Project kick-off: low lifting robot for warehouses

Our customers are warehouse operators who buy through system integrators. They keep goods on steel stands and want the stands brought to the pickers. We need a low mobile robot that drives under a stand, lifts it, carries it and sets it down facing any way. Plan for 300 a year, at no more than €12,000 each in parts and labour.

The stands already exist. Each is 1,600 mm square, with 1,500 mm clear between its corner legs both ways. The robot must be able to turn beneath it. The underside is 290 mm above the floor. It has four bearing pads at the corners of a 900 x 600 mm rectangle, four 30 mm locating holes on the centrelines, 280 mm from the centre, and a code label in the middle. The floor carries code labels too.

Targets:
- Stand and goods weigh 1,000 kg, with their centre up to 100 mm off the middle and 800 mm above the bearing surface.
- Lift 60 mm at 15 mm/s, leaving the legs at least 20 mm clear.
- Turn the load endlessly at up to 90 degrees a second, and make a laden quarter turn within 6 s.
- Drive at 1.5 m/s, climb 5% ramps, and stop laden within 2.5 m on the level.
- Run empty in 950 mm lanes.
- Weigh under 300 kg, for the customers' lift tables.
- Work an 8-hour shift in a dry hall, with top-ups at a dock.
- Meet ISO 3691-4. Anyone beside the robot can stop it. With a load aboard, its supply can be locked off, and a dead robot can be pushed and its load lowered.

Our plant cuts, bends, machines, welds and paints metal, and assembles. Suppliers nearby mould plastics and rubber, make circuit boards, forge, cast, extrude, plate, harden and cut gears.

---

**What the stand leaves us**

The underside at 290 mm and the 60 mm lift fix the height. I put the deck at 265 and locating cones 15 high on it, so the robot passes under with 10 mm to spare. The deck meets the stand after 25 mm and raises it by the other 35.

The body is 1,100 x 800, or 1,126 x 829 over the safety edges and their clips, which leaves 60 mm a side in the lanes. Its corners sweep a circle of 1,323 mm, which stays 88 mm inside the line of the legs on each side. The cones are 28 across at the foot and 8 at the tip, so a 30 mm hole catches them up to 11 mm off.

**Keeping the driven wheels on the floor**

Two driven wheels at mid-length and casters at both ends let the robot turn on the spot. On a rigid frame, with casters 430 mm ahead and behind, the middle wheels would hang 11 mm clear at the foot of a 5% ramp. Springs are no cure: to turn on the spot when laden, each wheel must push with up to 850 N, which takes 2.1 kN of load at a friction of 0.4. Two such springs would lift the empty robot, which weighs 2.7 kN.

So each driven wheel shares a rocker with a front caster, and a cross beam carries the two rear casters. The frame stands on three pivots and can't rock. The rockers swing 3 degrees, since a 5% ramp is 2.9, and the beam 2. With the pivots 180 mm ahead of the axle, the driven wheels carry 0.70 x 0.58 = 41% of the weight. The rockers are 15 mm S355 plate on 25 mm hardened pins.

**How hard it may pull and stop**

Laden mass is about 1,274 kg. A 5% ramp takes 624 N and rolling about 240 N, so each 200 mm wheel needs 43 N m. A 750 W servo through a 20:1 planetary gearbox gives 2.4 x 20 x 0.95 = 45.6 N m, which I rate at 45. At 3,000 rpm it reaches 1.57 m/s.

Tipping sets the upper limit. With the load high and 100 mm forward, the common centre is 79 mm forward and about 910 mm up. The frame tips about the front pivots, 180 mm forward and 90 up, so the rear unloads at about 9.81 x 101 / 820 = 1.2 m/s2. I limit the mean wheel torque to 48 N m. With rolling drag that makes 1,200 N, or 0.94 m/s2. The spring brakes also give 48 N m. Normal laden stops are at 0.6 m/s2.

To turn on the spot the wheels work against the casters' scrub, an estimated 61 to 85 N m each. That is more than the motors' rated 45 but within their short peak of 135, and the gearboxes are rated at 100. Grip is tighter: with the load off centre the lighter driven wheel keeps only about 1.5 kN, so 850 N would ask for a friction of 0.57. At 0.4 it grips with 600 N, less than even the lower estimate of scrub. Casters that scrub less, or more weight on the driven wheels, are needed before release.

**Raising a tonne in a low body**

Payload, carrier and deck need about 10.7 kN. A scissor with 400 mm arms would start near 14 degrees and need 10.7 / 0.25 = 43 kN sideways, across the space that the code readers want. Four 25 x 5 ball screws on a 360 mm square leave the middle open. With the load off centre the worst screw carries 4.6 kN standing and about 6 kN when braking in a bend, against a rating of 16.9.

Four synchronised servos would cost three more motors and drives; a brake on each screw is needed either way. The price limit decides for one 400 W servo, a 16:1 right-angle gearbox and one toothed belt. At the rated 15 kN the screws need 13.3 N m together, and the drive gives 1.27 x 16 x 0.9 = 18.3. At the 20 kN current limit the belt pulls 560 N of its 700. Two idlers lead it inward past the wheel motors, which a straight run between the jacks would hit.

Each nut sits in a milled aluminium slider that also runs on a 20 mm shaft. Steel tubes and cap washers are the end stops.

**Turning round an open centre**

One camera reads the floor and another the stand, so the axis must stay clear. An internally toothed slewing ring with 85 teeth and a 17-tooth pinion beside the opening does that. A second 400 W servo through 40:1 gives 1.27 x 40 x 5 x 0.8 = 203 N m and 90 degrees a second.

A uniform load 1.6 m square has an inertia of 427 kg m2. At 200 N m a quarter turn takes 3.7 s, or about 4 with friction. The pinion then takes 40 N m of the gearbox's 50. A peak of 400 N m would ask 80, so the drive's current limit is set at 250, which asks 50. The spring brake still asks 60 or more if it falls on a turning load; that must be agreed with the gearbox supplier.

**A deck that is stiff for its weight**

The deck is routed from 25 mm 6061-T6. It keeps full thickness in a ring from 402 to 750 mm across, is recessed inside that for the slewing ring, and steps down to 18 and then 14 towards the edge. A steel plate as heavy as 25 mm of aluminium would be 8.6 mm thick and have an eighth of the stiffness. I estimate 47 MPa and 3.5 mm of sag at the corners with a central load. With the centre 100 mm off, one pad takes up to 40% more, so about 4.9 mm. Both are to be tested.

**Frame and shell without press tools**

At 300 a year, press tools for a body this size would not pay within the price. The frame is laser-cut S355, mostly 6 and 10 mm, and welded; tabs locate its main upright plates. The jacks' seats are milled after welding in one set-up, because the four screws must stand parallel.

The shell is two lengths of 1.5 mm steel, rolled at the corners and welded. Their edges are broken by hand, which costs bench time. The wheel hubs are sand-cast iron with moulded TPU tyres.

**Power, stopping and a dead robot**

A 48 V, 40 Ah lithium iron phosphate pack holds 1.92 kWh. The 30 A charging contacts restore about 240 Wh in ten minutes.

A laser scanner looks out of a groove at each end. Six stop buttons cover all four sides, and the two safety edges also drop the contactors. A hatch in the side reaches the lockable breaker.

A key switch passes outside 24 V to the wheel brakes or the lift's brake. The lift motor is shorted through resistors first, so that the load sinks at an estimated 5 mm/s.

**Cables that move and cables that lift off**

No wire goes onto the deck, so it turns endlessly. Wheel motor cables hang in level bows to notches in the rails, and loops give the carrier its 60 mm. The shell's leads run forward in ducts along its sides, and its harness ends in one plug.

**Building and servicing**

Rockers and beam go into the painted frame first, then drive units, jacks, belt, electrics, carrier, slewing ring, prewired shell and deck. The sliders' screws are tightened only after the lift has run up and down, so each slider finds its place. Battery and electrics panels lift out with deck and covers off; the breaker's panel must be tilted a little, since the handle reaches 0.5 mm under the shell's rim. Wheels and scanners need the shell off, and the belt needs the carrier and guide shafts off. I accept that for the low height.

**Check against the brief**

- Payload: met by calculation for screws, drives and the standing load on the wheels: at most about 3.7 kN on a driven wheel, whose gearbox takes 8, and about 2.8 on a caster that takes 3.9. What stops add to the casters is still to be worked out. Grip when turning on the spot with the load off centre is missed at a friction of 0.4; deck, slewing ring and frame are to be tested.
- Stand: met, with 280 mm over the cones under 290, and 1,323 mm swept within 1,500.
- Lift: 60 mm at 15 mm/s met, as 3,000 rpm / 16 x 5 mm make 15.6 mm/s. Legs clear the floor by 35 less about 5 mm of sag, so about 30 against 20; to be tested.
- Turning: 90 degrees a second met, at 3,000 / 40 / 5 = 15 rpm; quarter turn about 4 s, to be tested.
- Driving: 1.5 m/s met. The 5% climb uses 43 of 45 N m, too close to call met until the rolling drag is measured. At the ramp's foot the stand's leading legs lose about 22 of their 30 mm; to be tested. I read the 20 asked as for the lift on the level, so that here the legs must only stay off the floor; the buyer has yet to confirm this, and otherwise the stroke must grow. With the deck at 260 they would keep 3 mm, too little on an estimated sag, so it sits at 265, which leaves 8 here and 10 between cones and stand.
- Stopping: 1.9 m at 0.6 m/s2 plus the delay, about 2.1 m; to be tested. Down a 5% slope it may take 3.4 m, so a longer scanner field is switched in before a descent.
- Lanes: met, at 829 mm wide.
- Mass: not shown yet. The budget is 250 kg and my tally of pieces about 274 of the 300 allowed, mostly through the stiffer deck. The screws' brakes come on top and must fit in the 26 left.
- Shift: open. The pack gives 240 W on average without top-ups; the robot's draw over a typical shift must be worked out, then tested.
- Dry hall: suited to IP20; to be tested.
- Stop from any side, lock-off with a load aboard, release of a dead robot: provided, to be tested, but the stop is missed under a stand. There the hand must reach in 400 mm at the flanks and 250 at the ends, and four screws hold the hatch. That is no safe reach to a stop button beside a moving load, so a stop that can be worked from outside the stand must be added.
- ISO 3691-4: missed until the scanners are moved and the screws have brakes, and then still to be tested. The scanners don't watch the flanks, so they must move to opposite corners; room must be found beside the casters, and a clear view past the driven wheels. The legs of a turning load would sweep through their fields, so the deck may turn a load only inside a fence whose gate halts it. The customers must be asked whether they accept such fences. The edges give 10 mm, which protects only at the 0.05 m/s docking speed. The gap under the raised deck is open. The scanners' fields must halt deck and drive before a hand gets under deck or load. The lift's brake holds through the belt, with no second brake behind it. A broken belt would drop the load, so each screw needs its own spring brake, which shuts by itself as the belt breaks. The rescue key must release these brakes too, but never with the belt broken; jacks then take the stand off.
- Cost: not costed.

Next steps, none of them in the model that follows:

1. Lay out the jacks again for their brakes. This holds up the release.
2. Place the scanners and size their fields to the load's stopping time. This holds it up too.
3. Find the grip for turning on the spot, and add a stop that can be worked from outside the stand. Both hold it up as well.
4. Add up mass and cost with all of these.

design.py (build123d, millimetres) builds the pieces and their assembly, and ends with product, the parts list, where each made piece names the folder of its shop programs. Its other words: bodies: what moves as one, the first standing still; joins: how the copies of a body hold; joints: a tree, each at 0 in the pose drawn; stops: copies that meet at the end of a range; couples: gears, screws, belts and cables; rolls: how it runs on the floor; cables: drawn only; order: each copy with the way it comes from, and how far; show: about six seconds of the product at work; along: threaded on before the wire is fixed; bends: pressed aside as the other moves; carries: the load of its use; yearly: how many are made in a year; spec: the ratings, loads, sizes and flows of such a product; drives: what moves each axis; tools: tool points with their payload; unit: two parts of one bought reducer or screw. Part 1 of 4:

FILE: design.py
"""Low lifting warehouse robot for 1,000 kg: two driven wheels on rockers, four ball screw jacks and a turning deck."""

import math

from build123d import *


# ---------------------------------------------------------------- outside (front at -x, left side at -y)
LENGTH, WIDTH, HEIGHT, CORNER = 1100, 800, 265, 80
CLEARANCE = 28
END, SIDE = LENGTH / 2, WIDTH / 2
ARC_X, ARC_Y = END - CORNER, SIDE - CORNER  # centre of a corner
SIDES = (-1, 1)
CORNERS = [(sx, sy) for sx in SIDES for sy in SIDES]
EDGE_BREAK = 0.3  # on cut edges that a hand meets
SKIN_T, SKIN_TOP = 1.5, 238
SKIN_X, SKIN_Y, SEAM_Y = END - SKIN_T / 2, SIDE - SKIN_T / 2, 260  # the skin's two seams are welded and ground flush
LEFT_SKIN_PATH = [(-SKIN_X, SEAM_Y), (-SKIN_X, -SKIN_Y), (SKIN_X, -SKIN_Y), (SKIN_X, 0)]
RIGHT_SKIN_PATH = [(SKIN_X, 0), (SKIN_X, SKIN_Y), (-SKIN_X, SKIN_Y), (-SKIN_X, SEAM_Y)]
GROOVE_LOW, GROOVE_HIGH, GROOVE_X = 107, 149, 497  # the scanners look out through it
GROOVE_LAND = 12  # floor and roof run on behind the wall
LIGHT_Z, LIGHT_H, LIGHT_RUN = 206, 15, 43  # the run is past each end of the corner's arc
LENS_T, LENS_EAR, STRIP_T, STRIP_H = 5, 9, 4, 10
STOP_Z, STOP_X, STOP_Y, STOP_WELL, STOP_SUNK = 190, 362, 203, 54, 27  # a latched head still stands 7 proud
PANEL_HOLE, PANEL_NOTCH_W, PANEL_NOTCH_R = 22.3, 3.2, 12.95  # IEC 60947-5-1 mounting hole, and its notch against turning
BUTTON_Z, BUTTON_X, BUTTON_PITCH = 135, -356, 42
GAUGE_X, GAUGE_Z, GAUGE_L, GAUGE_H, GAUGE_SUNK = -220, 176, 112, 22, 16
GAUGE_SCREWS = [(-40, 0), (40, 0)]
PLATE_Z, PLATE_L, PLATE_H, PLATE_T = 183, 136, 56, 1
EDGE_X, EDGE_Z, EDGE_H, EDGE_PROUD = 403, 49, 28, 13  # safety edges; the base plate under them is flush with the skin
EDGE_RAIL_T, EDGE_RAIL_H, EDGE_WALL = 1.5, 18, 1.5  # hollow on a flat rail: an edge switches within 2, and gives 8 more
EDGE_STUDS, EDGE_STUD_L, EDGE_LEAD_Y = (-290, -100, 100, 290), 8, 170
CLIP_X, CLIP_H, CLIP_SCREW_X, CLIP_SCREW_PITCH = 381, 27, 388, 14
CLIP_PATH = [(CLIP_X, SKIN_T / 2), (400, SKIN_T / 2), (400, EDGE_PROUD + SKIN_T / 2), (425, EDGE_PROUD + SKIN_T / 2)]
SHELL_SCREW_X, SHELL_SCREW_Z = 348, 50
RIM_T, RIM_W, COVER_Z, COVER_GAP = 4, 18, 228.5, 4
COVER_NOTCH = (66, 150, 0, 234)  # the turntable's motor rises through it
COVER_SCREWS = [(END - 12.5, y) for y in (-240, 0, 240)] + [(x, s * (SIDE - 12.5)) for x in (40, 330) for s in SIDES]
ANTENNA_Y, SOUNDER_Y, PUCK_H = (-220, -80), 80, 6  # in plastic, on the rear face above the groove
CONTACT_Y, CONTACT_Z, CONTACT_PITCH, CONTACT_D = -130, 84, 40, 22  # charging contacts on the rear face
CONTACT_HEAD, CONTACT_STEM, CONTACT_HOLE = 2.5, 28, 8.2  # they stand 3 proud, as the safety edge does when pressed flat
BLOCK_L, BLOCK_W, BLOCK_T, BLOCK_NOSE_L, BLOCK_NOSE_W, BLOCK_NOSE_H, BLOCK_SCREW_PITCH = 110, 34, 12, 72, 28, 2, 92
HATCH_X, HATCH_Z, HATCH_L, HATCH_H, HATCH_LAP = 165, 120, 120, 110, 18  # over the main breaker, on the right side
HATCH_SCREWS = [(sx * (HATCH_L + HATCH_LAP) / 2, sy * (HATCH_H + HATCH_LAP) / 2) for sx, sy in CORNERS]
DUCT_L, DUCT_Z, DUCT_DEEP, DUCT_H = 540, 193, 8, 25  # a trough on each side carries the shell's leads over the wheel, 5.5 outside the tyre's face
DUCT_PATH = [(0, SKIN_T / 2), (DUCT_DEEP - SKIN_T / 2, SKIN_T / 2), (DUCT_DEEP - SKIN_T / 2, DUCT_H)]
TIE_D, DUCT_TIES, DUCT_TIE_H = 4, [s * x for s in SIDES for x in (130, 195, 260)], 10  # holes for cable ties, none beside the wheel
ROOF_TIES, STOP_TIE_Z = [(GROOVE_X - GROOVE_LAND + 5, 90 * k) for k in range(-4, 5)], 22  # the same in the grooves' roofs and the stops' brackets
RELEASE_X, RESCUE_X, RESCUE_HOLE = -340, -292, 16.2  # the brakes' release switch and its socket for 24 V, on the right side

# ---------------------------------------------------------------- deck
DECK_EDGE_T, DECK_EDGE_W = 14, 20
DECK_T, DECK_DISC, DECK_WING_T = 25, 750, 18  # full thickness in a disc narrower than the shell, thinner beyond it
DECK_SEAT_D, DECK_SEAT_T, DECK_RELIEF_D, DECK_RELIEF_T = 340, 20, 402, 23  # on the slewing bearing's inner ring, and clear of its outer one
DECK_Z = HEIGHT - DECK_SEAT_T
OPENING, LINER_D, LINER_H = 168, 174, 15
DECK_CIRCLE, DECK_SCREWS, DECK_WELL, DECK_SINK = 300, 8, 20, 6
CONE_R, CONE_D, CONE_TIP, CONE_H, CONE_LAND, CONE_ROUND = 280, 28, 8, 15, 3, 3
CONE_THREAD, CONE_STUD, CONE_FLATS, CONE_NECK_D, CONE_NECK_L = 12, 20, 24, 9.4, 3  # the cones unscrew, and their holes take DIN 580 eyebolts to lift deck or robot
SPIGOT_PLAY, GUARD_D, GUARD_T = 0.1, 272, 2
GUARD_DISH, GUARD_FLOOR_D, GUARD_BEND = 8, 146, 4  # dished at 45 degrees to 2 over the ring light
GUARD_FACE = [(0, 0), (GUARD_FLOOR_D / 2, 0), (GUARD_FLOOR_D / 2 + GUARD_DISH, GUARD_DISH), (GUARD_D / 2, GUARD_DISH)]  # its upper face, as (radius, z)

# ---------------------------------------------------------------- frame
FRAME_T, LUG_T = 6, 10
FLOOR = CLEARANCE + FRAME_T
TAB_L, TAB_H, TAB_PLAY = 30, 5, 0.2
RAIL_Y, RAIL_X, RAIL_TOP, RAIL_TAB_X = 270, (-330, 350), COVER_Z - 0.5, 290  # RAIL_Y is the inner face
RAIL_OUT = RAIL_Y + FRAME_T
RAIL_WINDOWS = [(-56, 56, 42, 170), (125, 225, 70, 170)]  # x0, x1, z0, z1
NOTCHES, NOTCH_W, NOTCH_R, NOTCH_TRIM_H = [(-120, 160), (276, 202)], 48, 10, 26  # middle and floor; the cables are laid in here
CROSS_X, CROSS_LOW, CROSS_BAR, CROSS_TOP, CROSS_EAR_Y, CROSS_TAB_Y = 240, 76, 194, 212, 222, 70
TIE_HOLES = [(50 * k, (CROSS_BAR + CROSS_TOP) / 2) for k in range(-4, 5)]
TAIL_X, TAIL_TOP, TAIL_R, TAIL_LAP, TAIL_SWEEP, TAIL_TAB_Y = 400, 204, 14, (305, 345), 58, 130
TAIL_PATH = [(x, s * y) for s in SIDES for x, y in [(TAIL_LAP[0], RAIL_Y - FRAME_T / 2), (TAIL_LAP[1], RAIL_Y - FRAME_T / 2), (TAIL_LAP[1] + TAIL_SWEEP, RAIL_Y - FRAME_T / 2 - TAIL_SWEEP)][::-s]]
SHELF_X, SHELF_W, SHELF_TOP = 342, 110, 120
SHELF_SCREWS = [(x, y) for x in (356, 382) for y in (-32, 32)]
COUPLER_Z, COUPLER_WINDOW, COUPLER_SCREWS = 178, (82, 35), [(51.5 * sx, 16 * sy) for sx, sy in CORNERS]  # the shell's connector, of housing size 16 B
PAD_T, PAD_TOP = 10, 43
PAD_SEAT_GAP, PAD_SEAT_R = 1, 5  # a jack's seat is sunk by 1 after welding; it ends 13 from the rail, which leaves room for the tool's holder
CENTRE_PAD_L, CENTRE_PAD_W, CAMERA_HOLE = 150, 240, 64
WHEEL_NOTCH_X, WHEEL_NOTCH_Y, CASTER_WELL = 90, 282, 148
SHELL_LUG_W, SHELL_LUG_T, SHELL_LUG_H, SHELL_RAMP, SHELL_RAMP_H = 20, 16, 64, 6, 30  # the ramps centre the shell and spring its sides out before it comes to the scanners
SHELL_PLAY, SHELL_COAT = 2, 0.2  # a side: round the base plate, and for the powder on lug and skin
TOW_X, TOW_L, TOW_W = 525, 44, 14  # a slot at each end for a tow hook
BATTERY_WINDOW = (-435, -280, -175, 175)  # the battery shuts it
VENT_W, VENT_L, VENTS = 9, 200, [(s * (104 + 18 * k), 0) for s in SIDES for k in range(7)]

# ---------------------------------------------------------------- running gear
WHEEL_D, WHEEL_W, TRACK = 200, 50, 720
AXLE_Z = WHEEL_D / 2
HUB_D, HUB_BORE, HUB_WEB, HUB_CIRCLE, HUB_PILOT, HUB_SCREWS = 185, 164, 10, 62, 40, 6
TYRE_LIP_T, TYRE_LIP_D = 3, 170  # the tyre wraps round the hub's rim, so that it can't walk off
HUB_W = WHEEL_W - 2 * TYRE_LIP_T
CASTER_X, CASTER_Y, CASTER_H, CASTER_D, CASTER_TRAIL = 430, 300, 104, 75, 22
CASTER_PLATE, CASTER_PLATE_T, CASTER_HOLES = (85, 105), 10, [(30 * sx, 40 * sy) for sx, sy in CORNERS]  # the usual castor plate with holes at 80 x 60
PIVOT_X, PIVOT_Z, PIVOT_D = -180, 90, 25
SWING, BEAM_SWING = 3, 2  # the rockers follow the foot of a 5% ramp, and the beam the same ramp taken at 45 degrees
ROCKER_T, BELLY_Z, BEAM_BELLY_Z, BELLY_REACH = 15, 48.5, 47, 93  # the bellies meet the fork floors at those angles
PAD_Z = CASTER_H + LUG_T  # top of a caster pad
BOSS_D, BOSS_L, BUSH_D, BUSH_FLANGE_T = 45, 44, 28, 1.5
FORK, FORK_FLOOR_L = 48, 170  # between the outer lug of a pivot and the rail or tail bulkhead; the floor sets this gap, braces the lug, and its ends are the steel stops of the swing
PIN_HEAD_D, PIN_HEAD_H, PIN_TIP, SHIM_T = 32, 4, 4, 1  # the shim is chosen on fitting, to suit the weldment
PIN_GRIP, PIN_D, PIN_GROOVE_D, PIN_GROOVE_W = LUG_T + FORK + FRAME_T + SHIM_T, PIVOT_D - 0.03, 23.9, 1.3  # DIN 471 for 25
BUFFER_D, BUFFER_H, BUFFER_ARM, BUFFER_WELL = 25, 13, 60, 30  # they cushion the rockers' last half of swing, and the whole of the beam's
GEARBOX_Y = CASTER_Y + ROCKER_T / 2  # the wheel gearbox's seat
GEARBOX_PILOT, GEARBOX_CIRCLE, GEARBOX_SCREWS, GEARBOX_FLANGE_T = 110, 128, 6, 10
GEARBOX_BACK, GEARBOX_FACE, WHEEL_RATIO = -27, 60, 20  # motor seat and wheel seat, from the gearbox's seat
WEB_Z = GEARBOX_Y + GEARBOX_FACE - (TRACK - HUB_W) / 2  # the hub's web, from its inner edge
# Servo motors to the usual 80 and 60 frames: frame, length, flange, bolt circle, screw, spigot, shaft, shaft length, key
BIG_MOTOR = dict(frame=80, length=155, flange=8, circle=90, screw=6, spigot=70, shaft=19, reach=35, key=6)
SMALL_MOTOR = dict(frame=60, length=135, flange=7, circle=70, screw=5, spigot=50, shaft=14, reach=30, key=5)
SET_SCREW_Z = 9  # from the motor's seat; it locks the keyed shaft in the gearbox
SPLASH_T, SPLASH_W, SPLASH_X, SPLASH_Y = 2, 60, 109, 355  # a guard between each tyre and the electrics behind it
SPLASH_PATH = [(SPLASH_X + 27, FLOOR + SPLASH_T / 2), (SPLASH_X, FLOOR + SPLASH_T / 2), (SPLASH_X, 174), (SPLASH_X - 38, 212)]
SPLASH_SCREWS = [(SPLASH_X + 17, s * 20) for s in SIDES]

# ---------------------------------------------------------------- lift
STROKE, JACK, GUIDE_OFFSET = 60, 180, 58
SCREW_D, LEAD, JOURNAL, SCREW_TOP = 25, 5, 20, 233
NUT_D, NUT_L, NUT_FLANGE, NUT_FLANGE_T, NUT_FLAT, NUT_CIRCLE = 40, 51, 62, 10, 48, 51  # DIN 69051 flanged nut
NUT_HOLES = [(NUT_CIRCLE / 2 * math.cos(math.radians(a)), NUT_CIRCLE / 2 * math.sin(math.radians(a))) for a in (0, 45, 135, 180, 225, 315)]
BEARING_D, BEARING_W, BEARING_Z = 47, 14, 46  # 7204
RING_GROOVE_D, RING_GROOVE_W = 49.5, 1.85  # DIN 472 for 47
FOOT_W, FOOT_Y, FOOT_TOP, FOOT_SINK, FOOT_BORE = 70, (-40, 76), 80, 10, 41
FOOT_SCREWS = [(x, y) for y in (-30, 62) for x in (-25, 25)]
FOOT_DOWELS, DOWEL_PRESS, DOWEL_SLIP, FOOT_COUNTERBORE = [(-26, 32), (26, 32)], 5.98, 6.02, 14
LOCK_NUT_D, LOCK_NUT_H, LOCK_THREAD_L = 32, 9.6, 12  # GUK 20 x 1, and the screw's threaded end
LOCK_WELL, GUIDE_WELL = 44, 18  # ways in from below
GUIDE_D, GUIDE_Z, GUIDE_BUSH_D, GUIDE_BUSH_L = 20, 50, 23, 25
GUIDE_SEAT, STOP_TUBE_D, STOP_TUBE_WALL, THREAD_DEEP = GUIDE_D + 0.02, 32, 5.5, 17
SLIDER_W, SLIDER_Y, SLIDER_Z, SLIDER_SINK, CAP_WELL = 64, (-32, 82), 131, 32, 32
SLIDER_SCREWS = [(x, y) for y in (-24, 35) for x in (-19, 19)]
CARRIER_Z, CARRIER_T = 194, 12
CARRIER_TOP = CARRIER_Z + CARRIER_T
SEAT_D, SEAT_Z = 410, CARRIER_TOP - 1  # skimmed flat for the slewing ring
SLIDER_TOP, SLIDER_SEAT, SLIDER_SEAT_R = CARRIER_Z + 1, JACK - SLIDER_W / 2 - 7, 20  # the carrier's four corners are faced from here outward, in one plane within 0.03, and left bare
CARRIER_X, CARRIER_Y, CARRIER_WAIST, CARRIER_HOLE = JACK + SLIDER_W / 2, JACK + SLIDER_Y[1], (130, 202), 90
GUIDE_TOP = SLIDER_TOP - SLIDER_SINK + STROKE
CAP_D, CAP_T = 30, 5
BELT_PITCH, BELT_W, BELT_BACK, BELT_LAND, BELT_TOOTH = 5, 25, 1.2, 0.6, 2  # 5MGT
PULLEY_TEETH, PULLEY_HUB, PULLEY_L, PULLEY_FLANGE = 40, 8, 38, 70
PULLEY_R = PULLEY_TEETH * BELT_PITCH / (2 * math.pi)
PULLEY_Z = BEARING_Z + 2 * BEARING_W
BELT_Z = PULLEY_Z + (PULLEY_HUB + PULLEY_L) / 2
IDLER_Y, IDLER_D, IDLER_L, POST_D, POST_BORE = 88, 50, 34, 30, 10.2  # this place suits the stock belt of 1945
POST_H = BELT_Z - IDLER_L / 2 - FLOOR - PAD_T
LIFT_X, LIFT_RATIO = 300, 16
BELT_WHEELS = [(LIFT_X, 0, PULLEY_R), (JACK, JACK, PULLEY_R), (0, IDLER_Y, -IDLER_D / 2 - BELT_BACK), (-JACK, JACK, PULLEY_R),
               (-JACK, -JACK, PULLEY_R), (0, -IDLER_Y, -IDLER_D / 2 - BELT_BACK), (JACK, -JACK, PULLEY_R)]  # a negative radius runs on the belt's back
MOTOR_PLATE_T, MOTOR_PLATE_X, MOTOR_PLATE_W, TENSION = 6, (258, 395), 100, 8
TENSION_X, TENSION_Z, TENSION_LUG_W, TENSION_LUG_H, TENSION_TAB = 380, 147, 30, 30, 16  # a screw through the tail bulkhead draws the motor plate back by this lug
ANGLE_BOX, ANGLE_H, ANGLE_PILOT, ANGLE_INPUT, ANGLE_SHOULDER, ANGLE_REACH = 75, 70, 50, 95, 6, 40  # right-angle gearboxes
ANGLE_HOLES = [(28 * sx, 28 * sy) for sx, sy in CORNERS]
KEY_W, KEY_L, KEY_SUNK, KEY_HUB = 6, 25, 3.5, 2.8  # DIN 6885 for a 20 shaft
SENSOR_L, SENSOR_GAP, SENSOR_HOLE, HOME_X = 45, 2, 12.5, -150
LIMIT_Y, LIMIT_Z, LIMIT_SET = 245, (SLIDER_Z + 2, SLIDER_Z + STROKE - 2), 6  # each is set in its slot to let go of the slider's lower edge 2 from the stop

# ---------------------------------------------------------------- turntable
MODULE, RING_TEETH, PINION_TEETH, BACKLASH, TURN_RATIO = 3, 85, 17, 0.2, 40
PINION_X = MODULE * (RING_TEETH - PINION_TEETH) / 2
PINION_L, PINION_FACE, PINION_HUB, PINION_BORE = 35, 24, 36, JOURNAL + 0.02
SLEW_D, SLEW_RACE, SLEW_H, SLEW_STEP, SLEW_PILOT, SLEW_PILOT_H = 394, 332, 34, 6, 274, 2.5
SLEW_CIRCLE, SLEW_SCREWS, SLEW_SINK = 372, 12, 10  # the backlash is set within the play of these screws

# ---------------------------------------------------------------- electrics
BATTERY_X, BATTERY_L, BATTERY_W, BATTERY_H, BATTERY_FOOT_T = -358, 200, 400, 160, 4
BATTERY_SCREWS = [(x, y) for x in (-35, 70) for y in (-211, 211)]
BAY_X, BAY_Z, BAY_L, BAY_H, BAY_T = 228, 119, 240, 154, 6  # the two aluminium panels on the rails
TAIL_BAY_Y, TAIL_BAY_L, TAIL_UNIT_X = -130, 130, (-35, 35)  # the third, on the tail bulkhead
BAY_TABS, BAY_TAB_L, BAY_PLAY = (-40, 40), 20, 0.6  # a panel stands in two slots, is screwed at its top and lifts out with its units
BAY_SCREWS, TAIL_BAY_SCREWS = ([(s * x, 67) for s in SIDES] for x in (67.5, 52))
UNIT_H, UNIT_DEEP, UNIT_EAR, UNIT_EAR_T, UNIT_Z, SOCKET_H = 110, 85, 7, 3, 113, 8
UNIT_X = [45 * k for k in range(-2, 3)]
SOCKET_W, TERMINAL_W = 11, 15  # a keyed plug for up to 4 mm2, a screw terminal for 10 mm2
UNIT_HOLES = [s * (UNIT_H / 2 + UNIT_EAR) for s in SIDES]
DRIVE_SOCKETS = dict(motor=(-12, 13), can_in=(-12, 31), can_out=(-12, 45), safe_in=(-12, 61), safe_out=(-12, 75), encoder=(12, 13), plus=(12, 45), minus=(12, 67))
FUSE_TERMINALS = dict(plus=(-12, 14), minus=(12, 14))
FUSE_SOCKETS = {f"{pole}_{k + 1}": (12 * s, 35 + 14 * k) for pole, s in zip(("plus", "minus"), SIDES) for k in range(4)}
BREAKER_TERMINALS, BREAKER_SOCKETS = dict(plus_line=(12, 20), minus_line=(12, 42), minus_load=(-12, 20), plus_load=(-12, 72)), dict(tap=(12, 66))
CONTACTOR_TERMINALS, CONTACTOR_SOCKETS = dict(line=(12, 34), load=(-12, 72)), dict(coil=(-12, 14), line_tap=(-12, 34), load_tap=(-12, 52))
PRECHARGE_SOCKETS = dict(line=(-12, 34), load=(-12, 52))
BRAKE_X, BRAKE_SOCKETS = 276, dict(motor=(12, 75), drive=(12, 35), safe_in=(-12, 75), safe_out=(-12, 35))  # the lift's dynamic brake, inside the left rail
CONVERTER_SOCKETS = dict(supply=(-12, 60), safety=(12, 16), computer=(12, 34), board=(12, 52))
SAFETY_SOCKETS = {name: (14 * SIDES[k % 2], 16 + 19 * (k // 2)) for k, name in enumerate("shell rear_scanner link front_scanner supply drives coil_1 coil_2".split())}
COMPUTER_SOCKETS = {name: (14 * SIDES[k % 2], 12 + 16 * (k // 2)) for k, name in enumerate("antenna_1 antenna_2 board link supply drives camera_up battery camera_down".split())}
COUPLER_WAYS = [(12 * k, 8 * s) for k in range(-3, 4) for s in SIDES]
SOCKET_LEADS = "charge_plus charge_minus safety switch antenna_1 antenna_2 release buttons gauge lights_left sounder lights_right".split()
PLUG_LEADS = "charge_plus stops_out charge_minus buttons front_edge gauge antenna_1 lights_left antenna_2 release sounder lights_right rear_edge stops_in".split()
COUPLER_SOCKET_H, COUPLER_H = 29, 72
TRAY_Z, TRAY_T, TRAY_X, TRAY_Y, TRAY_DROP = 198, 2, 296, (50, 196), 172
TRAY_PATH = [(TRAY_X, TRAY_Z + TRAY_T / 2), (TAIL_X - TRAY_T / 2, TRAY_Z + TRAY_T / 2), (TAIL_X - TRAY_T / 2, TRAY_DROP)]
TRAY_SCREWS, TRAY_SCREW_Z = (75, 171), 183
BOARD_X, BOARD_Y, BOARD_L, BOARD_W, BOARD_T, STANDOFF_H = 344, 123, 90, 140, 1.6, 8
BOARD_R, BOARD_SCREW_HOLE, BOARD_HOLES = 3, 3.2, [(39 * sx, 64 * sy) for sx, sy in CORNERS]
SCANNER_X, SCANNER_Z, SCANNER_W, SCANNER_HEAD = 521, 63, 50, 44
SCANNER_SCREWS, SCANNER_FEET = [(-15, 0), (15, 0)], 48
CAMERA_Z, CAMERA_EARS, CAMERA_FEET = 128, 29, 60
RING_LIGHT_D, RING_LIGHT_BORE, RING_LIGHT_H, RING_LIGHT_R = 132, 96, 30, 57
RING_LIGHT_PLUG, PANE_T = (-62, 0), 3
BOARD_PLUGS = dict(  # the edge that each plug faces, and its place along that edge
    ring_light=((-1, 0), -48), home=((-1, 0), -32), gauge=((-1, 0), -14), buttons=((-1, 0), 8), lift_down=((-1, 0), 32), lift_up=((-1, 0), 48),
    supply=((0, -1), -16), computer=((0, -1), 16), lights_left=((1, 0), -40), sounder=((1, 0), 0), lights_right=((1, 0), 40))
BOARD_PEG_D, BOARD_PEG_IN = 3, 4.6  # for the peg of the supply's Micro-Fit 3.0 socket, in from the board's edge
HOOP_W, HOOP_H, HOOP_WALL, HOOP_DEEP, HOOP_SCREW = 32, 40, 3, 12, 27  # cable rings
HOOP_X, HOOP_Z, CARRIER_HOOPS = (-222, -40, 50), 208, [(0, -70), (128, -70)]
# Hat brackets: inside width, height, foot, thickness, width
STOP_HAT = (58, STOP_SUNK - SKIN_T + 2, 17, 2, 56)
GAUGE_HAT = (GAUGE_L, GAUGE_SUNK, 16, SKIN_T, 30)
SCANNER_HAT = (64, SCANNER_Z - FLOOR, 22, 2, 44)
CAMERA_HAT = (84, CAMERA_Z - FLOOR - PAD_T, 25, 4, 76)

PITCH = {3: 0.5, 4: 0.7, 5: 0.8, 6: 1, 8: 1.25, 10: 1.5, 12: 1.75}
CLEAR = {3: 3.4, 4: 4.5, 5: 5.5, 6: 6.6, 8: 9, 10: 11}  # clearance holes
CLINCH_NUTS = {4: (7.9, 5.4), 5: (8.7, 6.4)}  # body, and shank or hole
UP, DOWN = (Align.CENTER, Align.CENTER, Align.MIN), (Align.CENTER, Align.CENTER, Align.MAX)
X, Y, Z = Vector(1, 0, 0), Vector(0, 1, 0), Vector(0, 0, 1)


# ================================================================ helpers
def facing(origin, out, x=None):
    """A place whose z axis points along out."""
    return Plane(origin=origin, x_dir=x, z_dir=out).location


def on_circle(d, count, start=0):
    return [(d / 2 * math.cos(a), d / 2 * math.sin(a)) for a in (math.radians(start + 360 * k / count) for k in range(count))]


def at_jacks(points):
    """Points of one jack (y outward from its screw), at all four."""
    return [(sx * JACK + sy * x, sy * (JACK + y)) for sx, sy in CORNERS for x, y in points]


def holes(points, d):
    """Round holes in the sketch that is being drawn."""
    with Locations(*points):
        Circle(d / 2, mode=Mode.SUBTRACT)


def window(x0, x1, y0, y1, r=0, mode=Mode.SUBTRACT):
    """A rectangle between two corners, in the sketch that is being drawn."""
    with Locations(((x0 + x1) / 2, (y0 + y1) / 2)):
        RectangleRounded(x1 - x0, y1 - y0, r, mode=mode) if r else Rectangle(x1 - x0, y1 - y0, mode=mode)


def tabs(places):
    """Tabs under an upright plate, which locate it in the base plate for welding."""
    for at in places:
        window(at - TAB_L / 2, at + TAB_L / 2, FLOOR - TAB_H, FLOOR, mode=Mode.ADD)


def bores(points, d, z0, z1, mode=Mode.SUBTRACT):
    """Cylinders along z in the part that is being built."""
    with Locations(*[(x, y, min(z0, z1)) for x, y in points]):
        Cylinder(d / 2, abs(z1 - z0), align=UP, mode=mode)


def rod(d, z0, z1):
    bores([(0, 0)], d, z0, z1, Mode.ADD)


def bore(d, z0, z1):
    bores([(0, 0)], d, z0, z1)


def blind_threads(points, d, z, depth):
    """Tapped holes from z, upward if depth is positive, drilled on by two pitches."""
    bores(points, d, z, z + depth)
    bores(points, round(d - PITCH[d] + 0.01, 1), z, z + depth + math.copysign(2 * PITCH[d], depth))


def cross_holes(places, d, depth):
    """Holes square to a bent wall, through its middle line."""
    with Locations(*places):
        Cylinder(d / 2, depth, mode=Mode.SUBTRACT)


def keyed_holes(places, depth):
    """Mounting holes for 22 mm switches, notched towards y."""
    cross_holes(places, PANEL_HOLE, depth)
    with Locations(*places):
        Box(PANEL_NOTCH_W, PANEL_NOTCH_R, depth, align=(Align.CENTER, Align.MIN, Align.CENTER), mode=Mode.SUBTRACT)


def lead_in(at, d, z, way, size=0.5):
    """A chamfer at the mouth of a bore that opens towards way."""
    with Locations(facing((*at, z), way * Z)):
        Cone(d / 2 - 1, d / 2 + size, size + 1, align=DOWN, mode=Mode.SUBTRACT)


def level(builder, z):
    """The flat faces at height z of the part that is being built."""
    return builder.faces().filter_by(Plane.XY).filter_by_position(Axis.Z, z - 0.01, z + 0.01)


def half_section(*points):
    """The section of a turned piece, as (radius, z)."""
    with BuildSketch(Plane.XZ) as section:
        Polygon(*points, align=None)
    return section.sketch


def bent_section(path, t, r, z=0):
    """The section of a bent sheet along its middle line, with the inside radius r."""
    with BuildSketch(Plane.XY.offset(z)) as section:
        with BuildLine():
            FilletPolyline(*path, radius=r + t / 2)
        trace(line_width=t)
    return section.sketch


def hat_path(inside, height, foot, t, width):
    half = [(inside / 2 + t + foot, t / 2), ((inside + t) / 2, t / 2), ((inside + t) / 2, height - t / 2)]
    return [(-x, y) for x, y in half] + half[::-1]


def hat_section(hat):
    return bent_section(hat_path(*hat), hat[3], hat[3], -hat[4] / 2)


def outline(inset, mode=Mode.ADD):
    """The body's plan, drawn in by inset."""
    RectangleRounded(LENGTH - 2 * inset, WIDTH - 2 * inset, CORNER - inset, mode=mode)


def corner_band(outer, inner, run):
    """A band round one corner, about the corner's centre, that runs on along both walls."""
    with BuildSketch() as band:
        window(-3 * outer, outer, -3 * outer, outer, outer, Mode.ADD)
        window(-3 * outer, inner, -3 * outer, inner, inner)
        window(-run, outer, -run, outer, mode=Mode.INTERSECT)
    return band.sketch


def involute_teeth(teeth, inner, outer, play):
    """Teeth between two radii, one on +x, each thinner by play at the pitch circle."""
    pitch = MODULE * teeth / 2
    base = pitch * math.cos(math.radians(20))
    roll = lambda r: math.tan(a := math.acos(min(base / r, 1))) - a
    half = lambda r: (math.pi * MODULE / 2 - play) / (2 * pitch) + roll(pitch) - roll(r)
    point = lambda r, a: (r * math.cos(a), r * math.sin(a))
    start = max(inner, base)
    radii = (start, 0.6 * start + 0.4 * outer, outer)
    with BuildSketch() as wheel:
        with BuildLine():
            for mid in (2 * math.pi * k / teeth for k in range(teeth)):
                for s in SIDES:
                    ThreePointArc(*[point(r, mid + s * half(r)) for r in radii])
                    if start > inner:
                        Line(point(inner, mid + s * half(start)), point(start, mid + s * half(start)))
                ThreePointArc(*[point(outer, mid + s * half(outer)) for s in (-1, 0, 1)])
                ThreePointArc(*[point(inner, mid + a) for a in (half(start), math.pi / teeth, 2 * math.pi / teeth - half(start))])
        make_face()
    return wheel.sketch


def belt_course():
    """For each wheel of the lift belt: the heading on arrival, the wrap, and the length of the run after it."""
    runs = []
    for (x0, y0, r0), (x1, y1, r1) in zip(BELT_WHEELS, BELT_WHEELS[1:] + BELT_WHEELS[:1]):
        apart = math.hypot(x1 - x0, y1 - y0)
        runs.append((math.atan2(y1 - y0, x1 - x0) + math.asin((r0 - r1) / apart), math.sqrt(apart**2 - (r0 - r1) ** 2)))
    return [(runs[k - 1][0], (math.copysign(1, r) * (runs[k][0] - runs[k - 1][0])) % (2 * math.pi), runs[k][1]) for k, (x, y, r) in enumerate(BELT_WHEELS)]


COURSE = belt_course()
BELT_MARKS = [sum(abs(w[2]) * wrap + run for w, (heading, wrap, run) in zip(BELT_WHEELS[:k], COURSE)) for k in range(len(COURSE) + 1)]
BELT_TEETH = round(BELT_MARKS[-1] / BELT_PITCH)
BELT_STEP = BELT_MARKS[-1] / BELT_TEETH


def belt_point(s, out):
    """The point that lies s along the belt's pitch line and out towards its back."""
    k = max(i for i in range(len(COURSE)) if BELT_MARKS[i] <= s + 1e-9)
    (x, y, r), (heading, wrap, run), s = BELT_WHEELS[k], COURSE[k], s - BELT_MARKS[k]
    arc = min(s, abs(r) * wrap)
    a = heading + arc / r
    return x + (r + out) * math.sin(a) + (s - arc) * math.cos(a), y - (r + out) * math.cos(a) + (s - arc) * math.sin(a)


def pulley_turn(x, y):
    """The angle at which a groove of the pulley at x, y takes a tooth of the belt."""
    k = [w[:2] for w in BELT_WHEELS].index((x, y))
    tooth = (round((BELT_MARKS[k] + PULLEY_R * COURSE[k][1] / 2) / BELT_STEP) + 0.5) * BELT_STEP
    px, py = belt_point(tooth, 0)
    return math.degrees(math.atan2(py - y, px - x))


# ================================================================ frame (one weldment)
BUFFERS = [(PIVOT_X + a * BUFFER_ARM, s * CASTER_Y) for s in SIDES for a in SIDES] + [(CASTER_X, a * BUFFER_ARM) for a in SIDES]
BATTERY_HOLES = [(BATTERY_X + x, y) for x, y in BATTERY_SCREWS]
SCANNER_HOLES = [(sx * SCANNER_X, sy * SCANNER_FEET) for sx, sy in CORNERS]
IDLERS = [(0, s * IDLER_Y) for s in SIDES]
CAMERA_HOLES = [(s * CAMERA_FEET, 0) for s in SIDES]
PANEL_HOLES = [(BAY_X + x, BAY_Z + z) for x, z in BAY_SCREWS]
RAIL_HOOP_HOLES = [(x, HOOP_Z - HOOP_SCREW) for x in HOOP_X]
BRAKE_HOLES = [(BRAKE_X, UNIT_Z + z) for z in UNIT_HOLES]
TAIL_PANEL_HOLES = [(TAIL_BAY_Y + y, BAY_Z + z) for y, z in TAIL_BAY_SCREWS]
COUPLER_HOLES = [(y, COUPLER_Z + z) for y, z in COUPLER_SCREWS]
SPLASH_HOLES = [(x, s * SPLASH_Y + y) for s in SIDES for x, y in SPLASH_SCREWS]
PAD_SEAT = [edge + s * PAD_SEAT_GAP for edges in ((-FOOT_W / 2, FOOT_W / 2), FOOT_Y) for edge, s in zip(edges, SIDES)]


def open_rims(face):
    """The openings of the base plate that a finger enters: the round-cornered ones, but for screw holes and the run-outs of taps."""
    return [wire for wire in face.inner_wires() if wire.edges().filter_by(GeomType.CIRCLE) and wire.bounding_box().size.Y > GUIDE_WELL - 1]


def make_base_plate():
    slots = [(sx * RAIL_TAB_X, sy * (RAIL_Y + FRAME_T / 2), TAB_L, FRAME_T) for sx, sy in CORNERS]
    slots += [(sx * (CROSS_X + FRAME_T / 2), sy * CROSS_TAB_Y, FRAME_T, TAB_L) for sx, sy in CORNERS]
    slots += [(TAIL_X + FRAME_T / 2, s * TAIL_TAB_Y, FRAME_T, TAB_L) for s in SIDES]
    slots += [(PIVOT_X, s * (CASTER_Y + (FORK + LUG_T) / 2), TAB_L, LUG_T) for s in SIDES] + [(CASTER_X + (FORK + LUG_T) / 2, 0, LUG_T, TAB_L)]
    with BuildPart() as plate:
        with BuildSketch():
            outline(0)  # the shell stands on both ends
            for s in SIDES:
                window(1 - EDGE_X, EDGE_X - 1, *sorted((s * (SIDE - SKIN_T - SHELL_PLAY), s * WIDTH)))
                window(-WHEEL_NOTCH_X, WHEEL_NOTCH_X, *sorted((s * WHEEL_NOTCH_Y, s * WIDTH)), 10)
            window(*BATTERY_WINDOW, 25)
            with Locations(*VENTS):
                SlotOverall(VENT_L, VENT_W, rotation=90, mode=Mode.SUBTRACT)
            with Locations(*[(e * TOW_X, 0) for e in SIDES]):
                SlotOverall(TOW_L, TOW_W, rotation=90, mode=Mode.SUBTRACT)
            holes([(sx * CASTER_X, sy * CASTER_Y) for sx, sy in CORNERS], CASTER_WELL)
            holes([(0, 0)], CAMERA_HOLE)
            holes(at_jacks([(0, 0)]), LOCK_WELL)
            holes(at_jacks([(0, GUIDE_OFFSET)]), GUIDE_WELL)
            holes(at_jacks(FOOT_SCREWS + FOOT_DOWELS) + CAMERA_HOLES, 10)  # taps and reamers run out here
            holes(IDLERS, 12)
            holes(BUFFERS + BATTERY_HOLES, 6)
            holes(SCANNER_HOLES + SPLASH_HOLES, 5)
            for x, y, along, across in slots:
                with Locations((x, y)):
                    Rectangle(along + TAB_PLAY, across + TAB_PLAY, mode=Mode.SUBTRACT)
            for at in BAY_TABS:  # the seams of rails and tail bulkhead are left open beside these
                ends = (at - (BAY_TAB_L + BAY_PLAY) / 2, at + (BAY_TAB_L + BAY_PLAY) / 2)
                window(TAIL_X - BAY_T - BAY_PLAY, TAIL_X, *[TAIL_BAY_Y + end for end in ends])
                for s in SIDES:
                    window(*[BAY_X + end for end in ends], *sorted((s * RAIL_OUT, s * (RAIL_OUT + BAY_T + BAY_PLAY))))
        extrude(amount=FRAME_T)
        underside = level(plate, 0)[0]
        chamfer([e for wire in [underside.outer_wire(), *open_rims(underside)] for e in wire.edges()], EDGE_BREAK)
    return plate.part


def make_rail():
    with BuildPart() as rail:
        with BuildSketch():
            Polygon((RAIL_X[0], FLOOR), (RAIL_X[1], FLOOR), (RAIL_X[1], RAIL_TOP), (-CROSS_X - FRAME_T - 6, RAIL_TOP), (RAIL_X[0], FLOOR + 30), align=None)
            tabs([-RAIL_TAB_X, RAIL_TAB_X])
            for opening in RAIL_WINDOWS:
                window(*opening, 12)
            for x, z in NOTCHES:
                window(x - NOTCH_W / 2, x + NOTCH_W / 2, z, HEIGHT, NOTCH_R)
            holes([(PIVOT_X, PIVOT_Z)], PIVOT_D)
            holes(PANEL_HOLES, 6)
            holes(RAIL_HOOP_HOLES, 5)
            holes(BRAKE_HOLES, 4)
        extrude(amount=FRAME_T)
    return rail.part


def make_bulkhead():
    half = [(JACK, CROSS_LOW), (CROSS_EAR_Y, SHELF_TOP), (CROSS_EAR_Y, CROSS_BAR)]  # the belt passes through, and the harness is tied to the bar above
    with BuildPart() as bulkhead:
        with BuildSketch() as plan:
            window(-RAIL_Y, RAIL_Y, FLOOR, CROSS_TOP, mode=Mode.ADD)
            Polygon(*half, *[(-y, z) for y, z in half[::-1]], align=None, mode=Mode.SUBTRACT)
            fillet([v for v in plan.vertices() if abs(v.X) < RAIL_Y - 1], 10)
            tabs([-CROSS_TAB_Y, CROSS_TAB_Y])
            holes(TIE_HOLES, 6)
            with Locations(*[(s * LIMIT_Y, z) for s in SIDES for z in LIMIT_Z]):
                SlotCenterToCenter(LIMIT_SET, SENSOR_HOLE, rotation=90, mode=Mode.SUBTRACT)
        extrude(amount=FRAME_T)
    return bulkhead.part


def make_tail_bulkhead():
    middle = TAIL_X + FRAME_T / 2
    with BuildPart() as tail:
        extrude(bent_section(TAIL_PATH, FRAME_T, TAIL_R, FLOOR), amount=TAIL_TOP - FLOOR, dir=Z)
        with Locations(*[(middle, s * TAIL_TAB_Y, FLOOR) for s in SIDES]):
            Box(FRAME_T, TAB_L, TAB_H, align=DOWN)
        with Locations((middle, 0, SHELF_TOP - LUG_T / 2)):
            Box(2 * FRAME_T, TAB_L + TAB_PLAY, LUG_T + TAB_PLAY, mode=Mode.SUBTRACT)
        cross_holes([facing((middle, 0, PIVOT_Z), X)], PIVOT_D, 2 * FRAME_T)
        cross_holes([facing((middle, y, z), X) for y, z in TAIL_PANEL_HOLES], 6, 2 * FRAME_T)
        cross_holes([facing((middle, y, TRAY_SCREW_Z), X) for y in TRAY_SCREWS], 6, 2 * FRAME_T)
        cross_holes([facing((middle, 0, TENSION_Z), X)], CLEAR[8], 2 * FRAME_T)
        cross_holes([facing((middle, y, z), X) for y, z in COUPLER_HOLES], 4, 2 * FRAME_T)
        with Locations((middle, 0, COUPLER_Z)):
            Box(2 * FRAME_T, *COUPLER_WINDOW, mode=Mode.SUBTRACT)
    return tail.part


def make_pivot_lug():
    with BuildPart() as lug:
        with BuildSketch() as plan:
            Polygon((-55, FLOOR), (55, FLOOR), (22, PIVOT_Z + 26), (-22, PIVOT_Z + 26), align=None)
            fillet(plan.vertices().group_by(Axis.Y)[-1], 20)
            tabs([0])
            holes([(0, PIVOT_Z)], PIVOT_D)
        extrude(amount=LUG_T)
    return lug.part


def make_fork_floor():
    with BuildPart() as floor:
        with BuildSketch():
            RectangleRounded(FORK_FLOOR_L, FORK, 3)
            holes([(s * BUFFER_ARM, 0) for s in SIDES], BUFFER_WELL)
        extrude(amount=LUG_T)
    return floor.part


def make_shell_lug():
    """Its face for the skin lies on x = 0."""
    top = FLOOR + SHELL_LUG_H
    with BuildPart() as lug:
        with BuildSketch() as plan:
            Polygon((-SHELL_LUG_T, FLOOR), (0, FLOOR), (0, top - SHELL_RAMP_H), (-SHELL_RAMP, top), (-SHELL_LUG_T, top), align=None)
            fillet([v for v in plan.vertices() if v.Y > FLOOR], 3)
        extrude(amount=SHELL_LUG_W)
        cross_holes([facing((0, SHELL_SCREW_Z, SHELL_LUG_W / 2), X)], 8, 3 * SHELL_LUG_T)
    return lug.part


def make_motor_shelf():
    with BuildPart() as shelf:
        with BuildSketch() as plan:
            window(SHELF_X, TAIL_X, -SHELF_W / 2, SHELF_W / 2, mode=Mode.ADD)
            fillet(plan.vertices().group_by(Axis.X)[0], 8)
            window(TAIL_X, TAIL_X + TAB_H, -TAB_L / 2, TAB_L / 2, mode=Mode.ADD)
            holes(SHELF_SCREWS, 8)
        extrude(amount=LUG_T)
    return shelf.part


def make_jack_pad():
    reach = CROSS_X - JACK
    with BuildPart() as pad:
        with BuildSketch():
            window(-reach, reach, FOOT_Y[0] - 10, RAIL_Y - JACK, 6, Mode.ADD)
            holes([(0, 0)], LOCK_WELL)
            holes([(0, GUIDE_OFFSET)], GUIDE_WELL)
            holes(FOOT_SCREWS, 8)
            holes(FOOT_DOWELS, DOWEL_PRESS)
        extrude(amount=PAD_T)
        with BuildSketch(Plane.XY.offset(PAD_TOP - FLOOR)):
            window(*PAD_SEAT, PAD_SEAT_R, Mode.ADD)
        extrude(amount=PAD_T, mode=Mode.SUBTRACT)
    return pad.part


def make_centre_pad():
    with BuildPart() as pad:
        with BuildSketch() as plan:
            half = [(POST_D, -CENTRE_PAD_W / 2), (CENTRE_PAD_L / 2, -CAMERA_HAT[4] / 2 - 5), (CENTRE_PAD_L / 2, CAMERA_HAT[4] / 2 + 5), (POST_D, CENTRE_PAD_W / 2)]
            Polygon(*half, *[(-x, y) for x, y in half[::-1]], align=None)
            fillet(plan.vertices(), 10)
            holes([(0, 0)], CAMERA_HOLE)
            holes(IDLERS, 10)
            holes(CAMERA_HOLES, 5)
        extrude(amount=PAD_T)
    return pad.part


# ================================================================ running gear
def make_rocker_plate():
    nose, heel = -CASTER_X - 38, -CASTER_X + 58
    with BuildPart() as rocker:
        with BuildSketch() as plan:
            Polygon((nose, PAD_Z), (heel, PAD_Z), (PIVOT_X - BELLY_REACH, BELLY_Z), (PIVOT_X + BELLY_REACH, BELLY_Z), (-62, CLEARANCE), (48, CLEARANCE), (80, 62), (80, 138),
                    (46, 174), (-48, 174), (-140, 136), (heel, 150), (nose, 132), align=None)
            fillet([v for v in plan.vertices() if (v.X, v.Y) != (nose, PAD_Z)], 12)
            holes([(PIVOT_X, PIVOT_Z)], BOSS_D + 0.2)
            holes([(0, AXLE_Z)], GEARBOX_PILOT)
            holes([(x, AXLE_Z + z) for x, z in on_circle(GEARBOX_CIRCLE, GEARBOX_SCREWS)], 8)
        extrude(amount=ROCKER_T)
        chamfer([e for face in rocker.faces().filter_by(Plane.XY) for e in face.outer_wire().edges()], EDGE_BREAK)
        lead_in((0, AXLE_Z), GEARBOX_PILOT, ROCKER_T, 1)
        lead_in((0, AXLE_Z), GEARBOX_PILOT, 0, -1)
    return rocker.part


def make_beam_plate():
    half = [(BELLY_REACH, BEAM_BELLY_Z), (CASTER_Y - 62, PAD_Z), (CASTER_Y + 38, PAD_Z), (CASTER_Y + 38, 132), (CASTER_Y - 62, 150), (0, 140)]
    with BuildPart() as beam:
        with BuildSketch() as plan:
            Polygon(*half, *[(-y, z) for y, z in half[-2::-1]], align=None)
            fillet([v for v in plan.vertices() if (abs(v.X), v.Y) != half[2]], 12)
            holes([(0, PIVOT_Z)], BOSS_D + 0.2)
        extrude(amount=ROCKER_T)
    return beam.part


def make_caster_pad():
    with BuildPart() as pad:
        with BuildSketch():
            RectangleRounded(*CASTER_PLATE, 10)
            holes(CASTER_HOLES, 8)
        extrude(amount=LUG_T)
    return pad.part


def make_pivot_boss():
    with BuildPart() as boss:
        rod(BOSS_D, -BOSS_L / 2, BOSS_L / 2)
        bore(BUSH_D, -BOSS_L, BOSS_L)
        chamfer(boss.edges().filter_by(GeomType.CIRCLE), 1)
    return boss.part


def make_pivot_pin():
    with BuildPart() as pin:
        rod(PIN_HEAD_D, 0, PIN_HEAD_H)
        rod(PIN_D, 0, -PIN_GRIP - PIN_TIP)
        chamfer([pin.edges().sort_by(Axis.Z)[k] for k in (0, -1)], 1)
        bore(PIN_HEAD_D, -PIN_GRIP, -PIN_GRIP - PIN_GROOVE_W)
        rod(PIN_GROOVE_D, -PIN_GRIP, -PIN_GRIP - PIN_GROOVE_W)
    return pin.part


def make_wheel_hub():
    with BuildPart() as hub:
        rod(HUB_D, 0, HUB_W)
        bore(HUB_BORE, 0, WEB_Z)
        bore(HUB_BORE, WEB_Z + HUB_WEB, HUB_W)
        bore(HUB_PILOT, 0, HUB_W)
        rims = hub.edges().filter_by(GeomType.CIRCLE)
        chamfer([e for e in rims if e.radius < HUB_PILOT or e.radius < HUB_D / 2 - 1 and min(e.center().Z, HUB_W - e.center().Z) < 1], 1)
        bores(on_circle(HUB_CIRCLE, HUB_SCREWS), CLEAR[8], 0, HUB_W)
    return hub.part


def make_tyre():
    """Polyurethane of 93 Shore A, injected round the hub's blasted and primed rim; its 2.6 kN squeeze the tread by 7%."""
    with BuildPart() as tyre:
        rod(WHEEL_D, -TYRE_LIP_T, HUB_W + TYRE_LIP_T)
        fillet(tyre.edges().filter_by(GeomType.CIRCLE), 4)
        bore(HUB_D, 0, HUB_W)
        bore(TYRE_LIP_D, -WHEEL_W, WHEEL_W)
    return tyre.part


def make_splash_guard():
    """Drawn with y up and z across the robot."""
    with BuildPart() as guard:
        extrude(bent_section(SPLASH_PATH, SPLASH_T, SPLASH_T, -SPLASH_W / 2), amount=SPLASH_W, dir=Z)
        cross_holes([facing((x, FLOOR, y), Y) for x, y in SPLASH_SCREWS], CLEAR[5], 4 * SPLASH_T)
    return guard.part


# ================================================================ lift and turntable
def make_jack_foot():
    high, seat, ring = FOOT_TOP - PAD_TOP, BEARING_Z - PAD_TOP, PULLEY_Z - PAD_TOP
    with BuildPart() as foot:
        with BuildSketch():
            window(-FOOT_W / 2, FOOT_W / 2, *FOOT_Y, 5, Mode.ADD)
            holes([(0, 0)], FOOT_BORE)
            holes(FOOT_SCREWS + [(0, GUIDE_OFFSET)], CLEAR[8])
            holes(FOOT_DOWELS, DOWEL_SLIP)
        extrude(amount=high)
        bore(BEARING_D, seat, high)
        bore(RING_GROOVE_D, ring, ring + RING_GROOVE_W)
        bores([(0, GUIDE_OFFSET)], GUIDE_SEAT, GUIDE_Z - PAD_TOP, high)
        bores(FOOT_SCREWS, FOOT_COUNTERBORE, high - FOOT_SINK, high)
        lead_in((0, 0), BEARING_D, high, 1)
        lead_in((0, GUIDE_OFFSET), GUIDE_SEAT, high, 1)
    return foot.part

def make_slider():
    high = SLIDER_TOP - SLIDER_Z
    with BuildPart() as slider:
        with BuildSketch():
            window(-SLIDER_W / 2, SLIDER_W / 2, *SLIDER_Y, 5, Mode.ADD)
            holes([(0, 0)], NUT_D)
            holes([(0, GUIDE_OFFSET)], GUIDE_BUSH_D)
        extrude(amount=high)
        bores([(0, GUIDE_OFFSET)], CAP_WELL, high - SLIDER_SINK, high)
        blind_threads(NUT_HOLES, 6, 0, THREAD_DEEP)
        blind_threads(SLIDER_SCREWS, 8, high, -THREAD_DEEP)
        lead_in((0, 0), NUT_D, 0, -1)
        lead_in((0, GUIDE_OFFSET), GUIDE_BUSH_D, 0, -1)
    return slider.part


def make_guide_shaft():
    high = GUIDE_TOP - GUIDE_Z
    with BuildPart() as shaft:
        rod(GUIDE_D, 0, high)
        chamfer(shaft.edges().filter_by(GeomType.CIRCLE), 1)
        blind_threads([(0, 0)], 8, 0, THREAD_DEEP)
        blind_threads([(0, 0)], 8, high, -THREAD_DEEP)
    return shaft.part


def make_stop_tube():
    """Faced to one length as a set of four; 20 kN on one of them press the slider with 66 MPa."""
    with BuildPart() as tube:
        rod(STOP_TUBE_D, 0, SLIDER_Z - FOOT_TOP)
        chamfer(tube.edges().filter_by(GeomType.CIRCLE), 0.5)
        bore(STOP_TUBE_D - 2 * STOP_TUBE_WALL, 0, SLIDER_Z - FOOT_TOP)
    return tube.part


def make_end_cap():
    with BuildPart() as cap:
        with BuildSketch():
            Circle(CAP_D / 2)
            holes([(0, 0)], CLEAR[8])
        extrude(amount=CAP_T)
    return cap.part


def make_idler_post():
    with BuildPart() as post:
        rod(POST_D, 0, POST_H)
        chamfer(post.edges().filter_by(GeomType.CIRCLE), 1)
        bore(POST_BORE, 0, POST_H)
    return post.part


def make_motor_plate():
    with BuildPart() as plate:
        with BuildSketch():
            window(*MOTOR_PLATE_X, -MOTOR_PLATE_W / 2, MOTOR_PLATE_W / 2, 8, Mode.ADD)
            holes([(LIFT_X, 0)], ANGLE_PILOT + 0.3)
            holes([(LIFT_X + x, y) for x, y in ANGLE_HOLES], CLEAR[6])
            with Locations(*SHELF_SCREWS):
                SlotCenterToCenter(TENSION, CLEAR[8], mode=Mode.SUBTRACT)  # these screws lock it once the belt is tight
            window(TENSION_X - TAB_PLAY / 2, TENSION_X + LUG_T + TAB_PLAY / 2, -(TENSION_TAB + TAB_PLAY) / 2, (TENSION_TAB + TAB_PLAY) / 2)
        extrude(amount=MOTOR_PLATE_T)
    return plate.part


def make_tension_lug():
    sole = SHELF_TOP + MOTOR_PLATE_T
    with BuildPart() as lug:
        with BuildSketch() as plan:
            window(-TENSION_LUG_W / 2, TENSION_LUG_W / 2, sole, sole + TENSION_LUG_H, mode=Mode.ADD)
            fillet(plan.vertices().group_by(Axis.Y)[-1], 8)
            window(-TENSION_TAB / 2, TENSION_TAB / 2, sole - TAB_H, sole, mode=Mode.ADD)
            holes([(0, TENSION_Z)], 8)
        extrude(amount=LUG_T)
    return lug.part


SLEW_HOLES = on_circle(SLEW_CIRCLE, SLEW_SCREWS)
CARRIER_HOOP_HOLES = [(x, y - HOOP_SCREW) for x, y in CARRIER_HOOPS]
RING_LIGHT_HOLES = on_circle(2 * RING_LIGHT_R, 3)


def carrier_plan(gap):
    """The carrier's waisted outline, with a gap all round."""
    with BuildSketch() as plan:
        Rectangle(2 * (CARRIER_X + gap), 2 * (CARRIER_Y + gap))
        for s in SIDES:
            window(gap - CARRIER_WAIST[0], CARRIER_WAIST[0] - gap, *sorted((s * (CARRIER_WAIST[1] + gap), s * SIDE)))
    return plan.sketch


def make_carrier():
    with BuildPart() as carrier:
        with BuildSketch() as plan:
            add(carrier_plan(0))
            fillet(plan.vertices(), 12)
            holes([(0, 0)], CARRIER_HOLE)
            holes(on_circle(232, 6)[1:3] + on_circle(232, 6)[4:], 88)  # lightening
            holes([(PINION_X, 0)], ANGLE_PILOT)
            holes([(PINION_X + x, y) for x, y in ANGLE_HOLES], CLEAR[6])
            holes(at_jacks([(0, 0)]), SCREW_D + 3)
            holes(at_jacks([(0, GUIDE_OFFSET)]), CAP_WELL)
            holes(at_jacks(SLIDER_SCREWS), CLEAR[8])
            holes(SLEW_HOLES, 8)
            holes(CARRIER_HOOP_HOLES, 5)
            holes(RING_LIGHT_HOLES, CLEAR[4])
            holes([(HOME_X, 0), RING_LIGHT_PLUG], SENSOR_HOLE)
        extrude(amount=CARRIER_T)
        bore(SEAT_D, SEAT_Z - CARRIER_Z, CARRIER_T)
        with BuildSketch():
            for sx, sy in CORNERS:
                window(*sorted((sx * SLIDER_SEAT, sx * SIDE)), *sorted((sy * SLIDER_SEAT, sy * SIDE)), SLIDER_SEAT_R, Mode.ADD)
        extrude(amount=SLIDER_TOP - CARRIER_Z, mode=Mode.SUBTRACT)
        lead_in((PINION_X, 0), ANGLE_PILOT, 0, -1)
    return carrier.part


def make_pinion():
    pitch = MODULE * PINION_TEETH / 2
    with BuildPart() as pinion:
        with BuildSketch(Plane.XY.offset(PINION_L - PINION_FACE)) as teeth:
            add(involute_teeth(PINION_TEETH, pitch - 1.25 * MODULE, pitch + MODULE, BACKLASH))
            fillet([v for v in teeth.vertices() if math.hypot(v.X, v.Y) < pitch - MODULE], MODULE / 2)
        extrude(amount=PINION_FACE, dir=Z)
        rod(PINION_HUB, 0, PINION_L)
        bore(PINION_BORE, 0, PINION_L)
        lead_in((0, 0), PINION_BORE, 0, -1)
        Box(JOURNAL / 2 + KEY_HUB, KEY_W, PINION_L, align=(Align.MIN, Align.CENTER, Align.MIN), mode=Mode.SUBTRACT)
    return pinion.part


# ================================================================ deck
CONES = on_circle(2 * CONE_R, 4)
DECK_HOLES = on_circle(DECK_CIRCLE, DECK_SCREWS)


def make_deck_plate():
    """Its top lies on z = 0. 1,000 kg on four pads near its corners bend it to 47 MPa and bring the corners down by 3.5, of the 13 that it has over the shell."""
    with BuildPart() as deck:
        with BuildSketch():
            outline(0)
        extrude(amount=-DECK_EDGE_T)
        with BuildSketch():
            outline(DECK_EDGE_W)
        extrude(amount=-DECK_WING_T)
        rod(DECK_DISC, 0, -DECK_T)
        bore(DECK_RELIEF_D, -DECK_RELIEF_T, -DECK_T)
        bore(DECK_SEAT_D, -DECK_SEAT_T, -DECK_T)
        bore(SLEW_PILOT + SPIGOT_PLAY, -LINER_H, -DECK_T)
        lead_in((0, 0), SLEW_PILOT + SPIGOT_PLAY, -DECK_SEAT_T, -1)
        bore(LINER_D + SPIGOT_PLAY, 0, -DECK_T)
        bores(DECK_HOLES, CLEAR[10], 0, -DECK_T)
        bores(DECK_HOLES, DECK_WELL, 0, -DECK_SINK)
        top, rim, wing, relief, disc = (sorted(level(deck, -t), key=lambda face: face.outer_wire().length)[k] for t, k in ((0, -1), (DECK_EDGE_T, -1), (DECK_WING_T, -1), (DECK_RELIEF_T, 0), (DECK_T, -1)))
        chamfer(top.edges() + rim.outer_wire().edges() + wing.outer_wire().edges() + relief.inner_wires().edges() + disc.edges(), EDGE_BREAK)
        bores(CONES, CONE_THREAD, 0, -DECK_T)
    return deck.part


def make_gear_guard():
    """Keeps fingers from the pinion; it lies shut in between the deck and the slewing ring's spigot"""
    with BuildPart() as guard:
        with BuildSketch(Plane.XZ):
            with BuildLine():
                FilletPolyline(*GUARD_FACE, radius=(GUARD_BEND, GUARD_BEND + GUARD_T))
                offset(amount=GUARD_T, side=Side.RIGHT)
            make_face()
        revolve(axis=Axis.Z)
        bore(RING_LIGHT_D, -GUARD_T, 0)
    return guard.part


def make_camera_pane():
    """Shuts the ring light's bore above the rack camera"""
    with BuildPart() as pane:
        with BuildSketch():
            Circle(RING_LIGHT_D / 2)
            holes(RING_LIGHT_HOLES, 5)
            holes([RING_LIGHT_PLUG], SENSOR_HOLE)
        extrude(amount=PANE_T)
    return pane.part


def make_cone():
    with BuildPart() as cone:
        revolve(half_section((0, 0), (CONE_D / 2, 0), (CONE_D / 2, CONE_LAND), (CONE_TIP / 2, CONE_H), (0, CONE_H)), Axis.Z)
        fillet(cone.edges().sort_by(Axis.Z)[-1], CONE_ROUND)
        Box(CONE_FLATS, 2 * CONE_D, CONE_H, align=UP, mode=Mode.INTERSECT)  # for a spanner
        rod(CONE_NECK_D, 0, -CONE_NECK_L)
        rod(CONE_THREAD, -CONE_NECK_L, -CONE_STUD)
        chamfer(cone.edges().sort_by(Axis.Z)[0], 1)
    return cone.part


def make_opening_rim():
    with BuildPart() as rim:
        rod(LINER_D, 0, LINER_H)
        bore(OPENING, 0, LINER_H)
        chamfer(rim.edges().group_by(Axis.Z)[-1], 0.5)
    return rim.part


# ================================================================ shell (one weldment) and what it carries
def on_side(x, z, s=-1, inset=0):
    return facing((x, s * (SIDE - inset), z), s * Y, X)


def on_end(y, z, e, inset=0):
    return facing((e * (END - inset), y, z), e * X, Y)
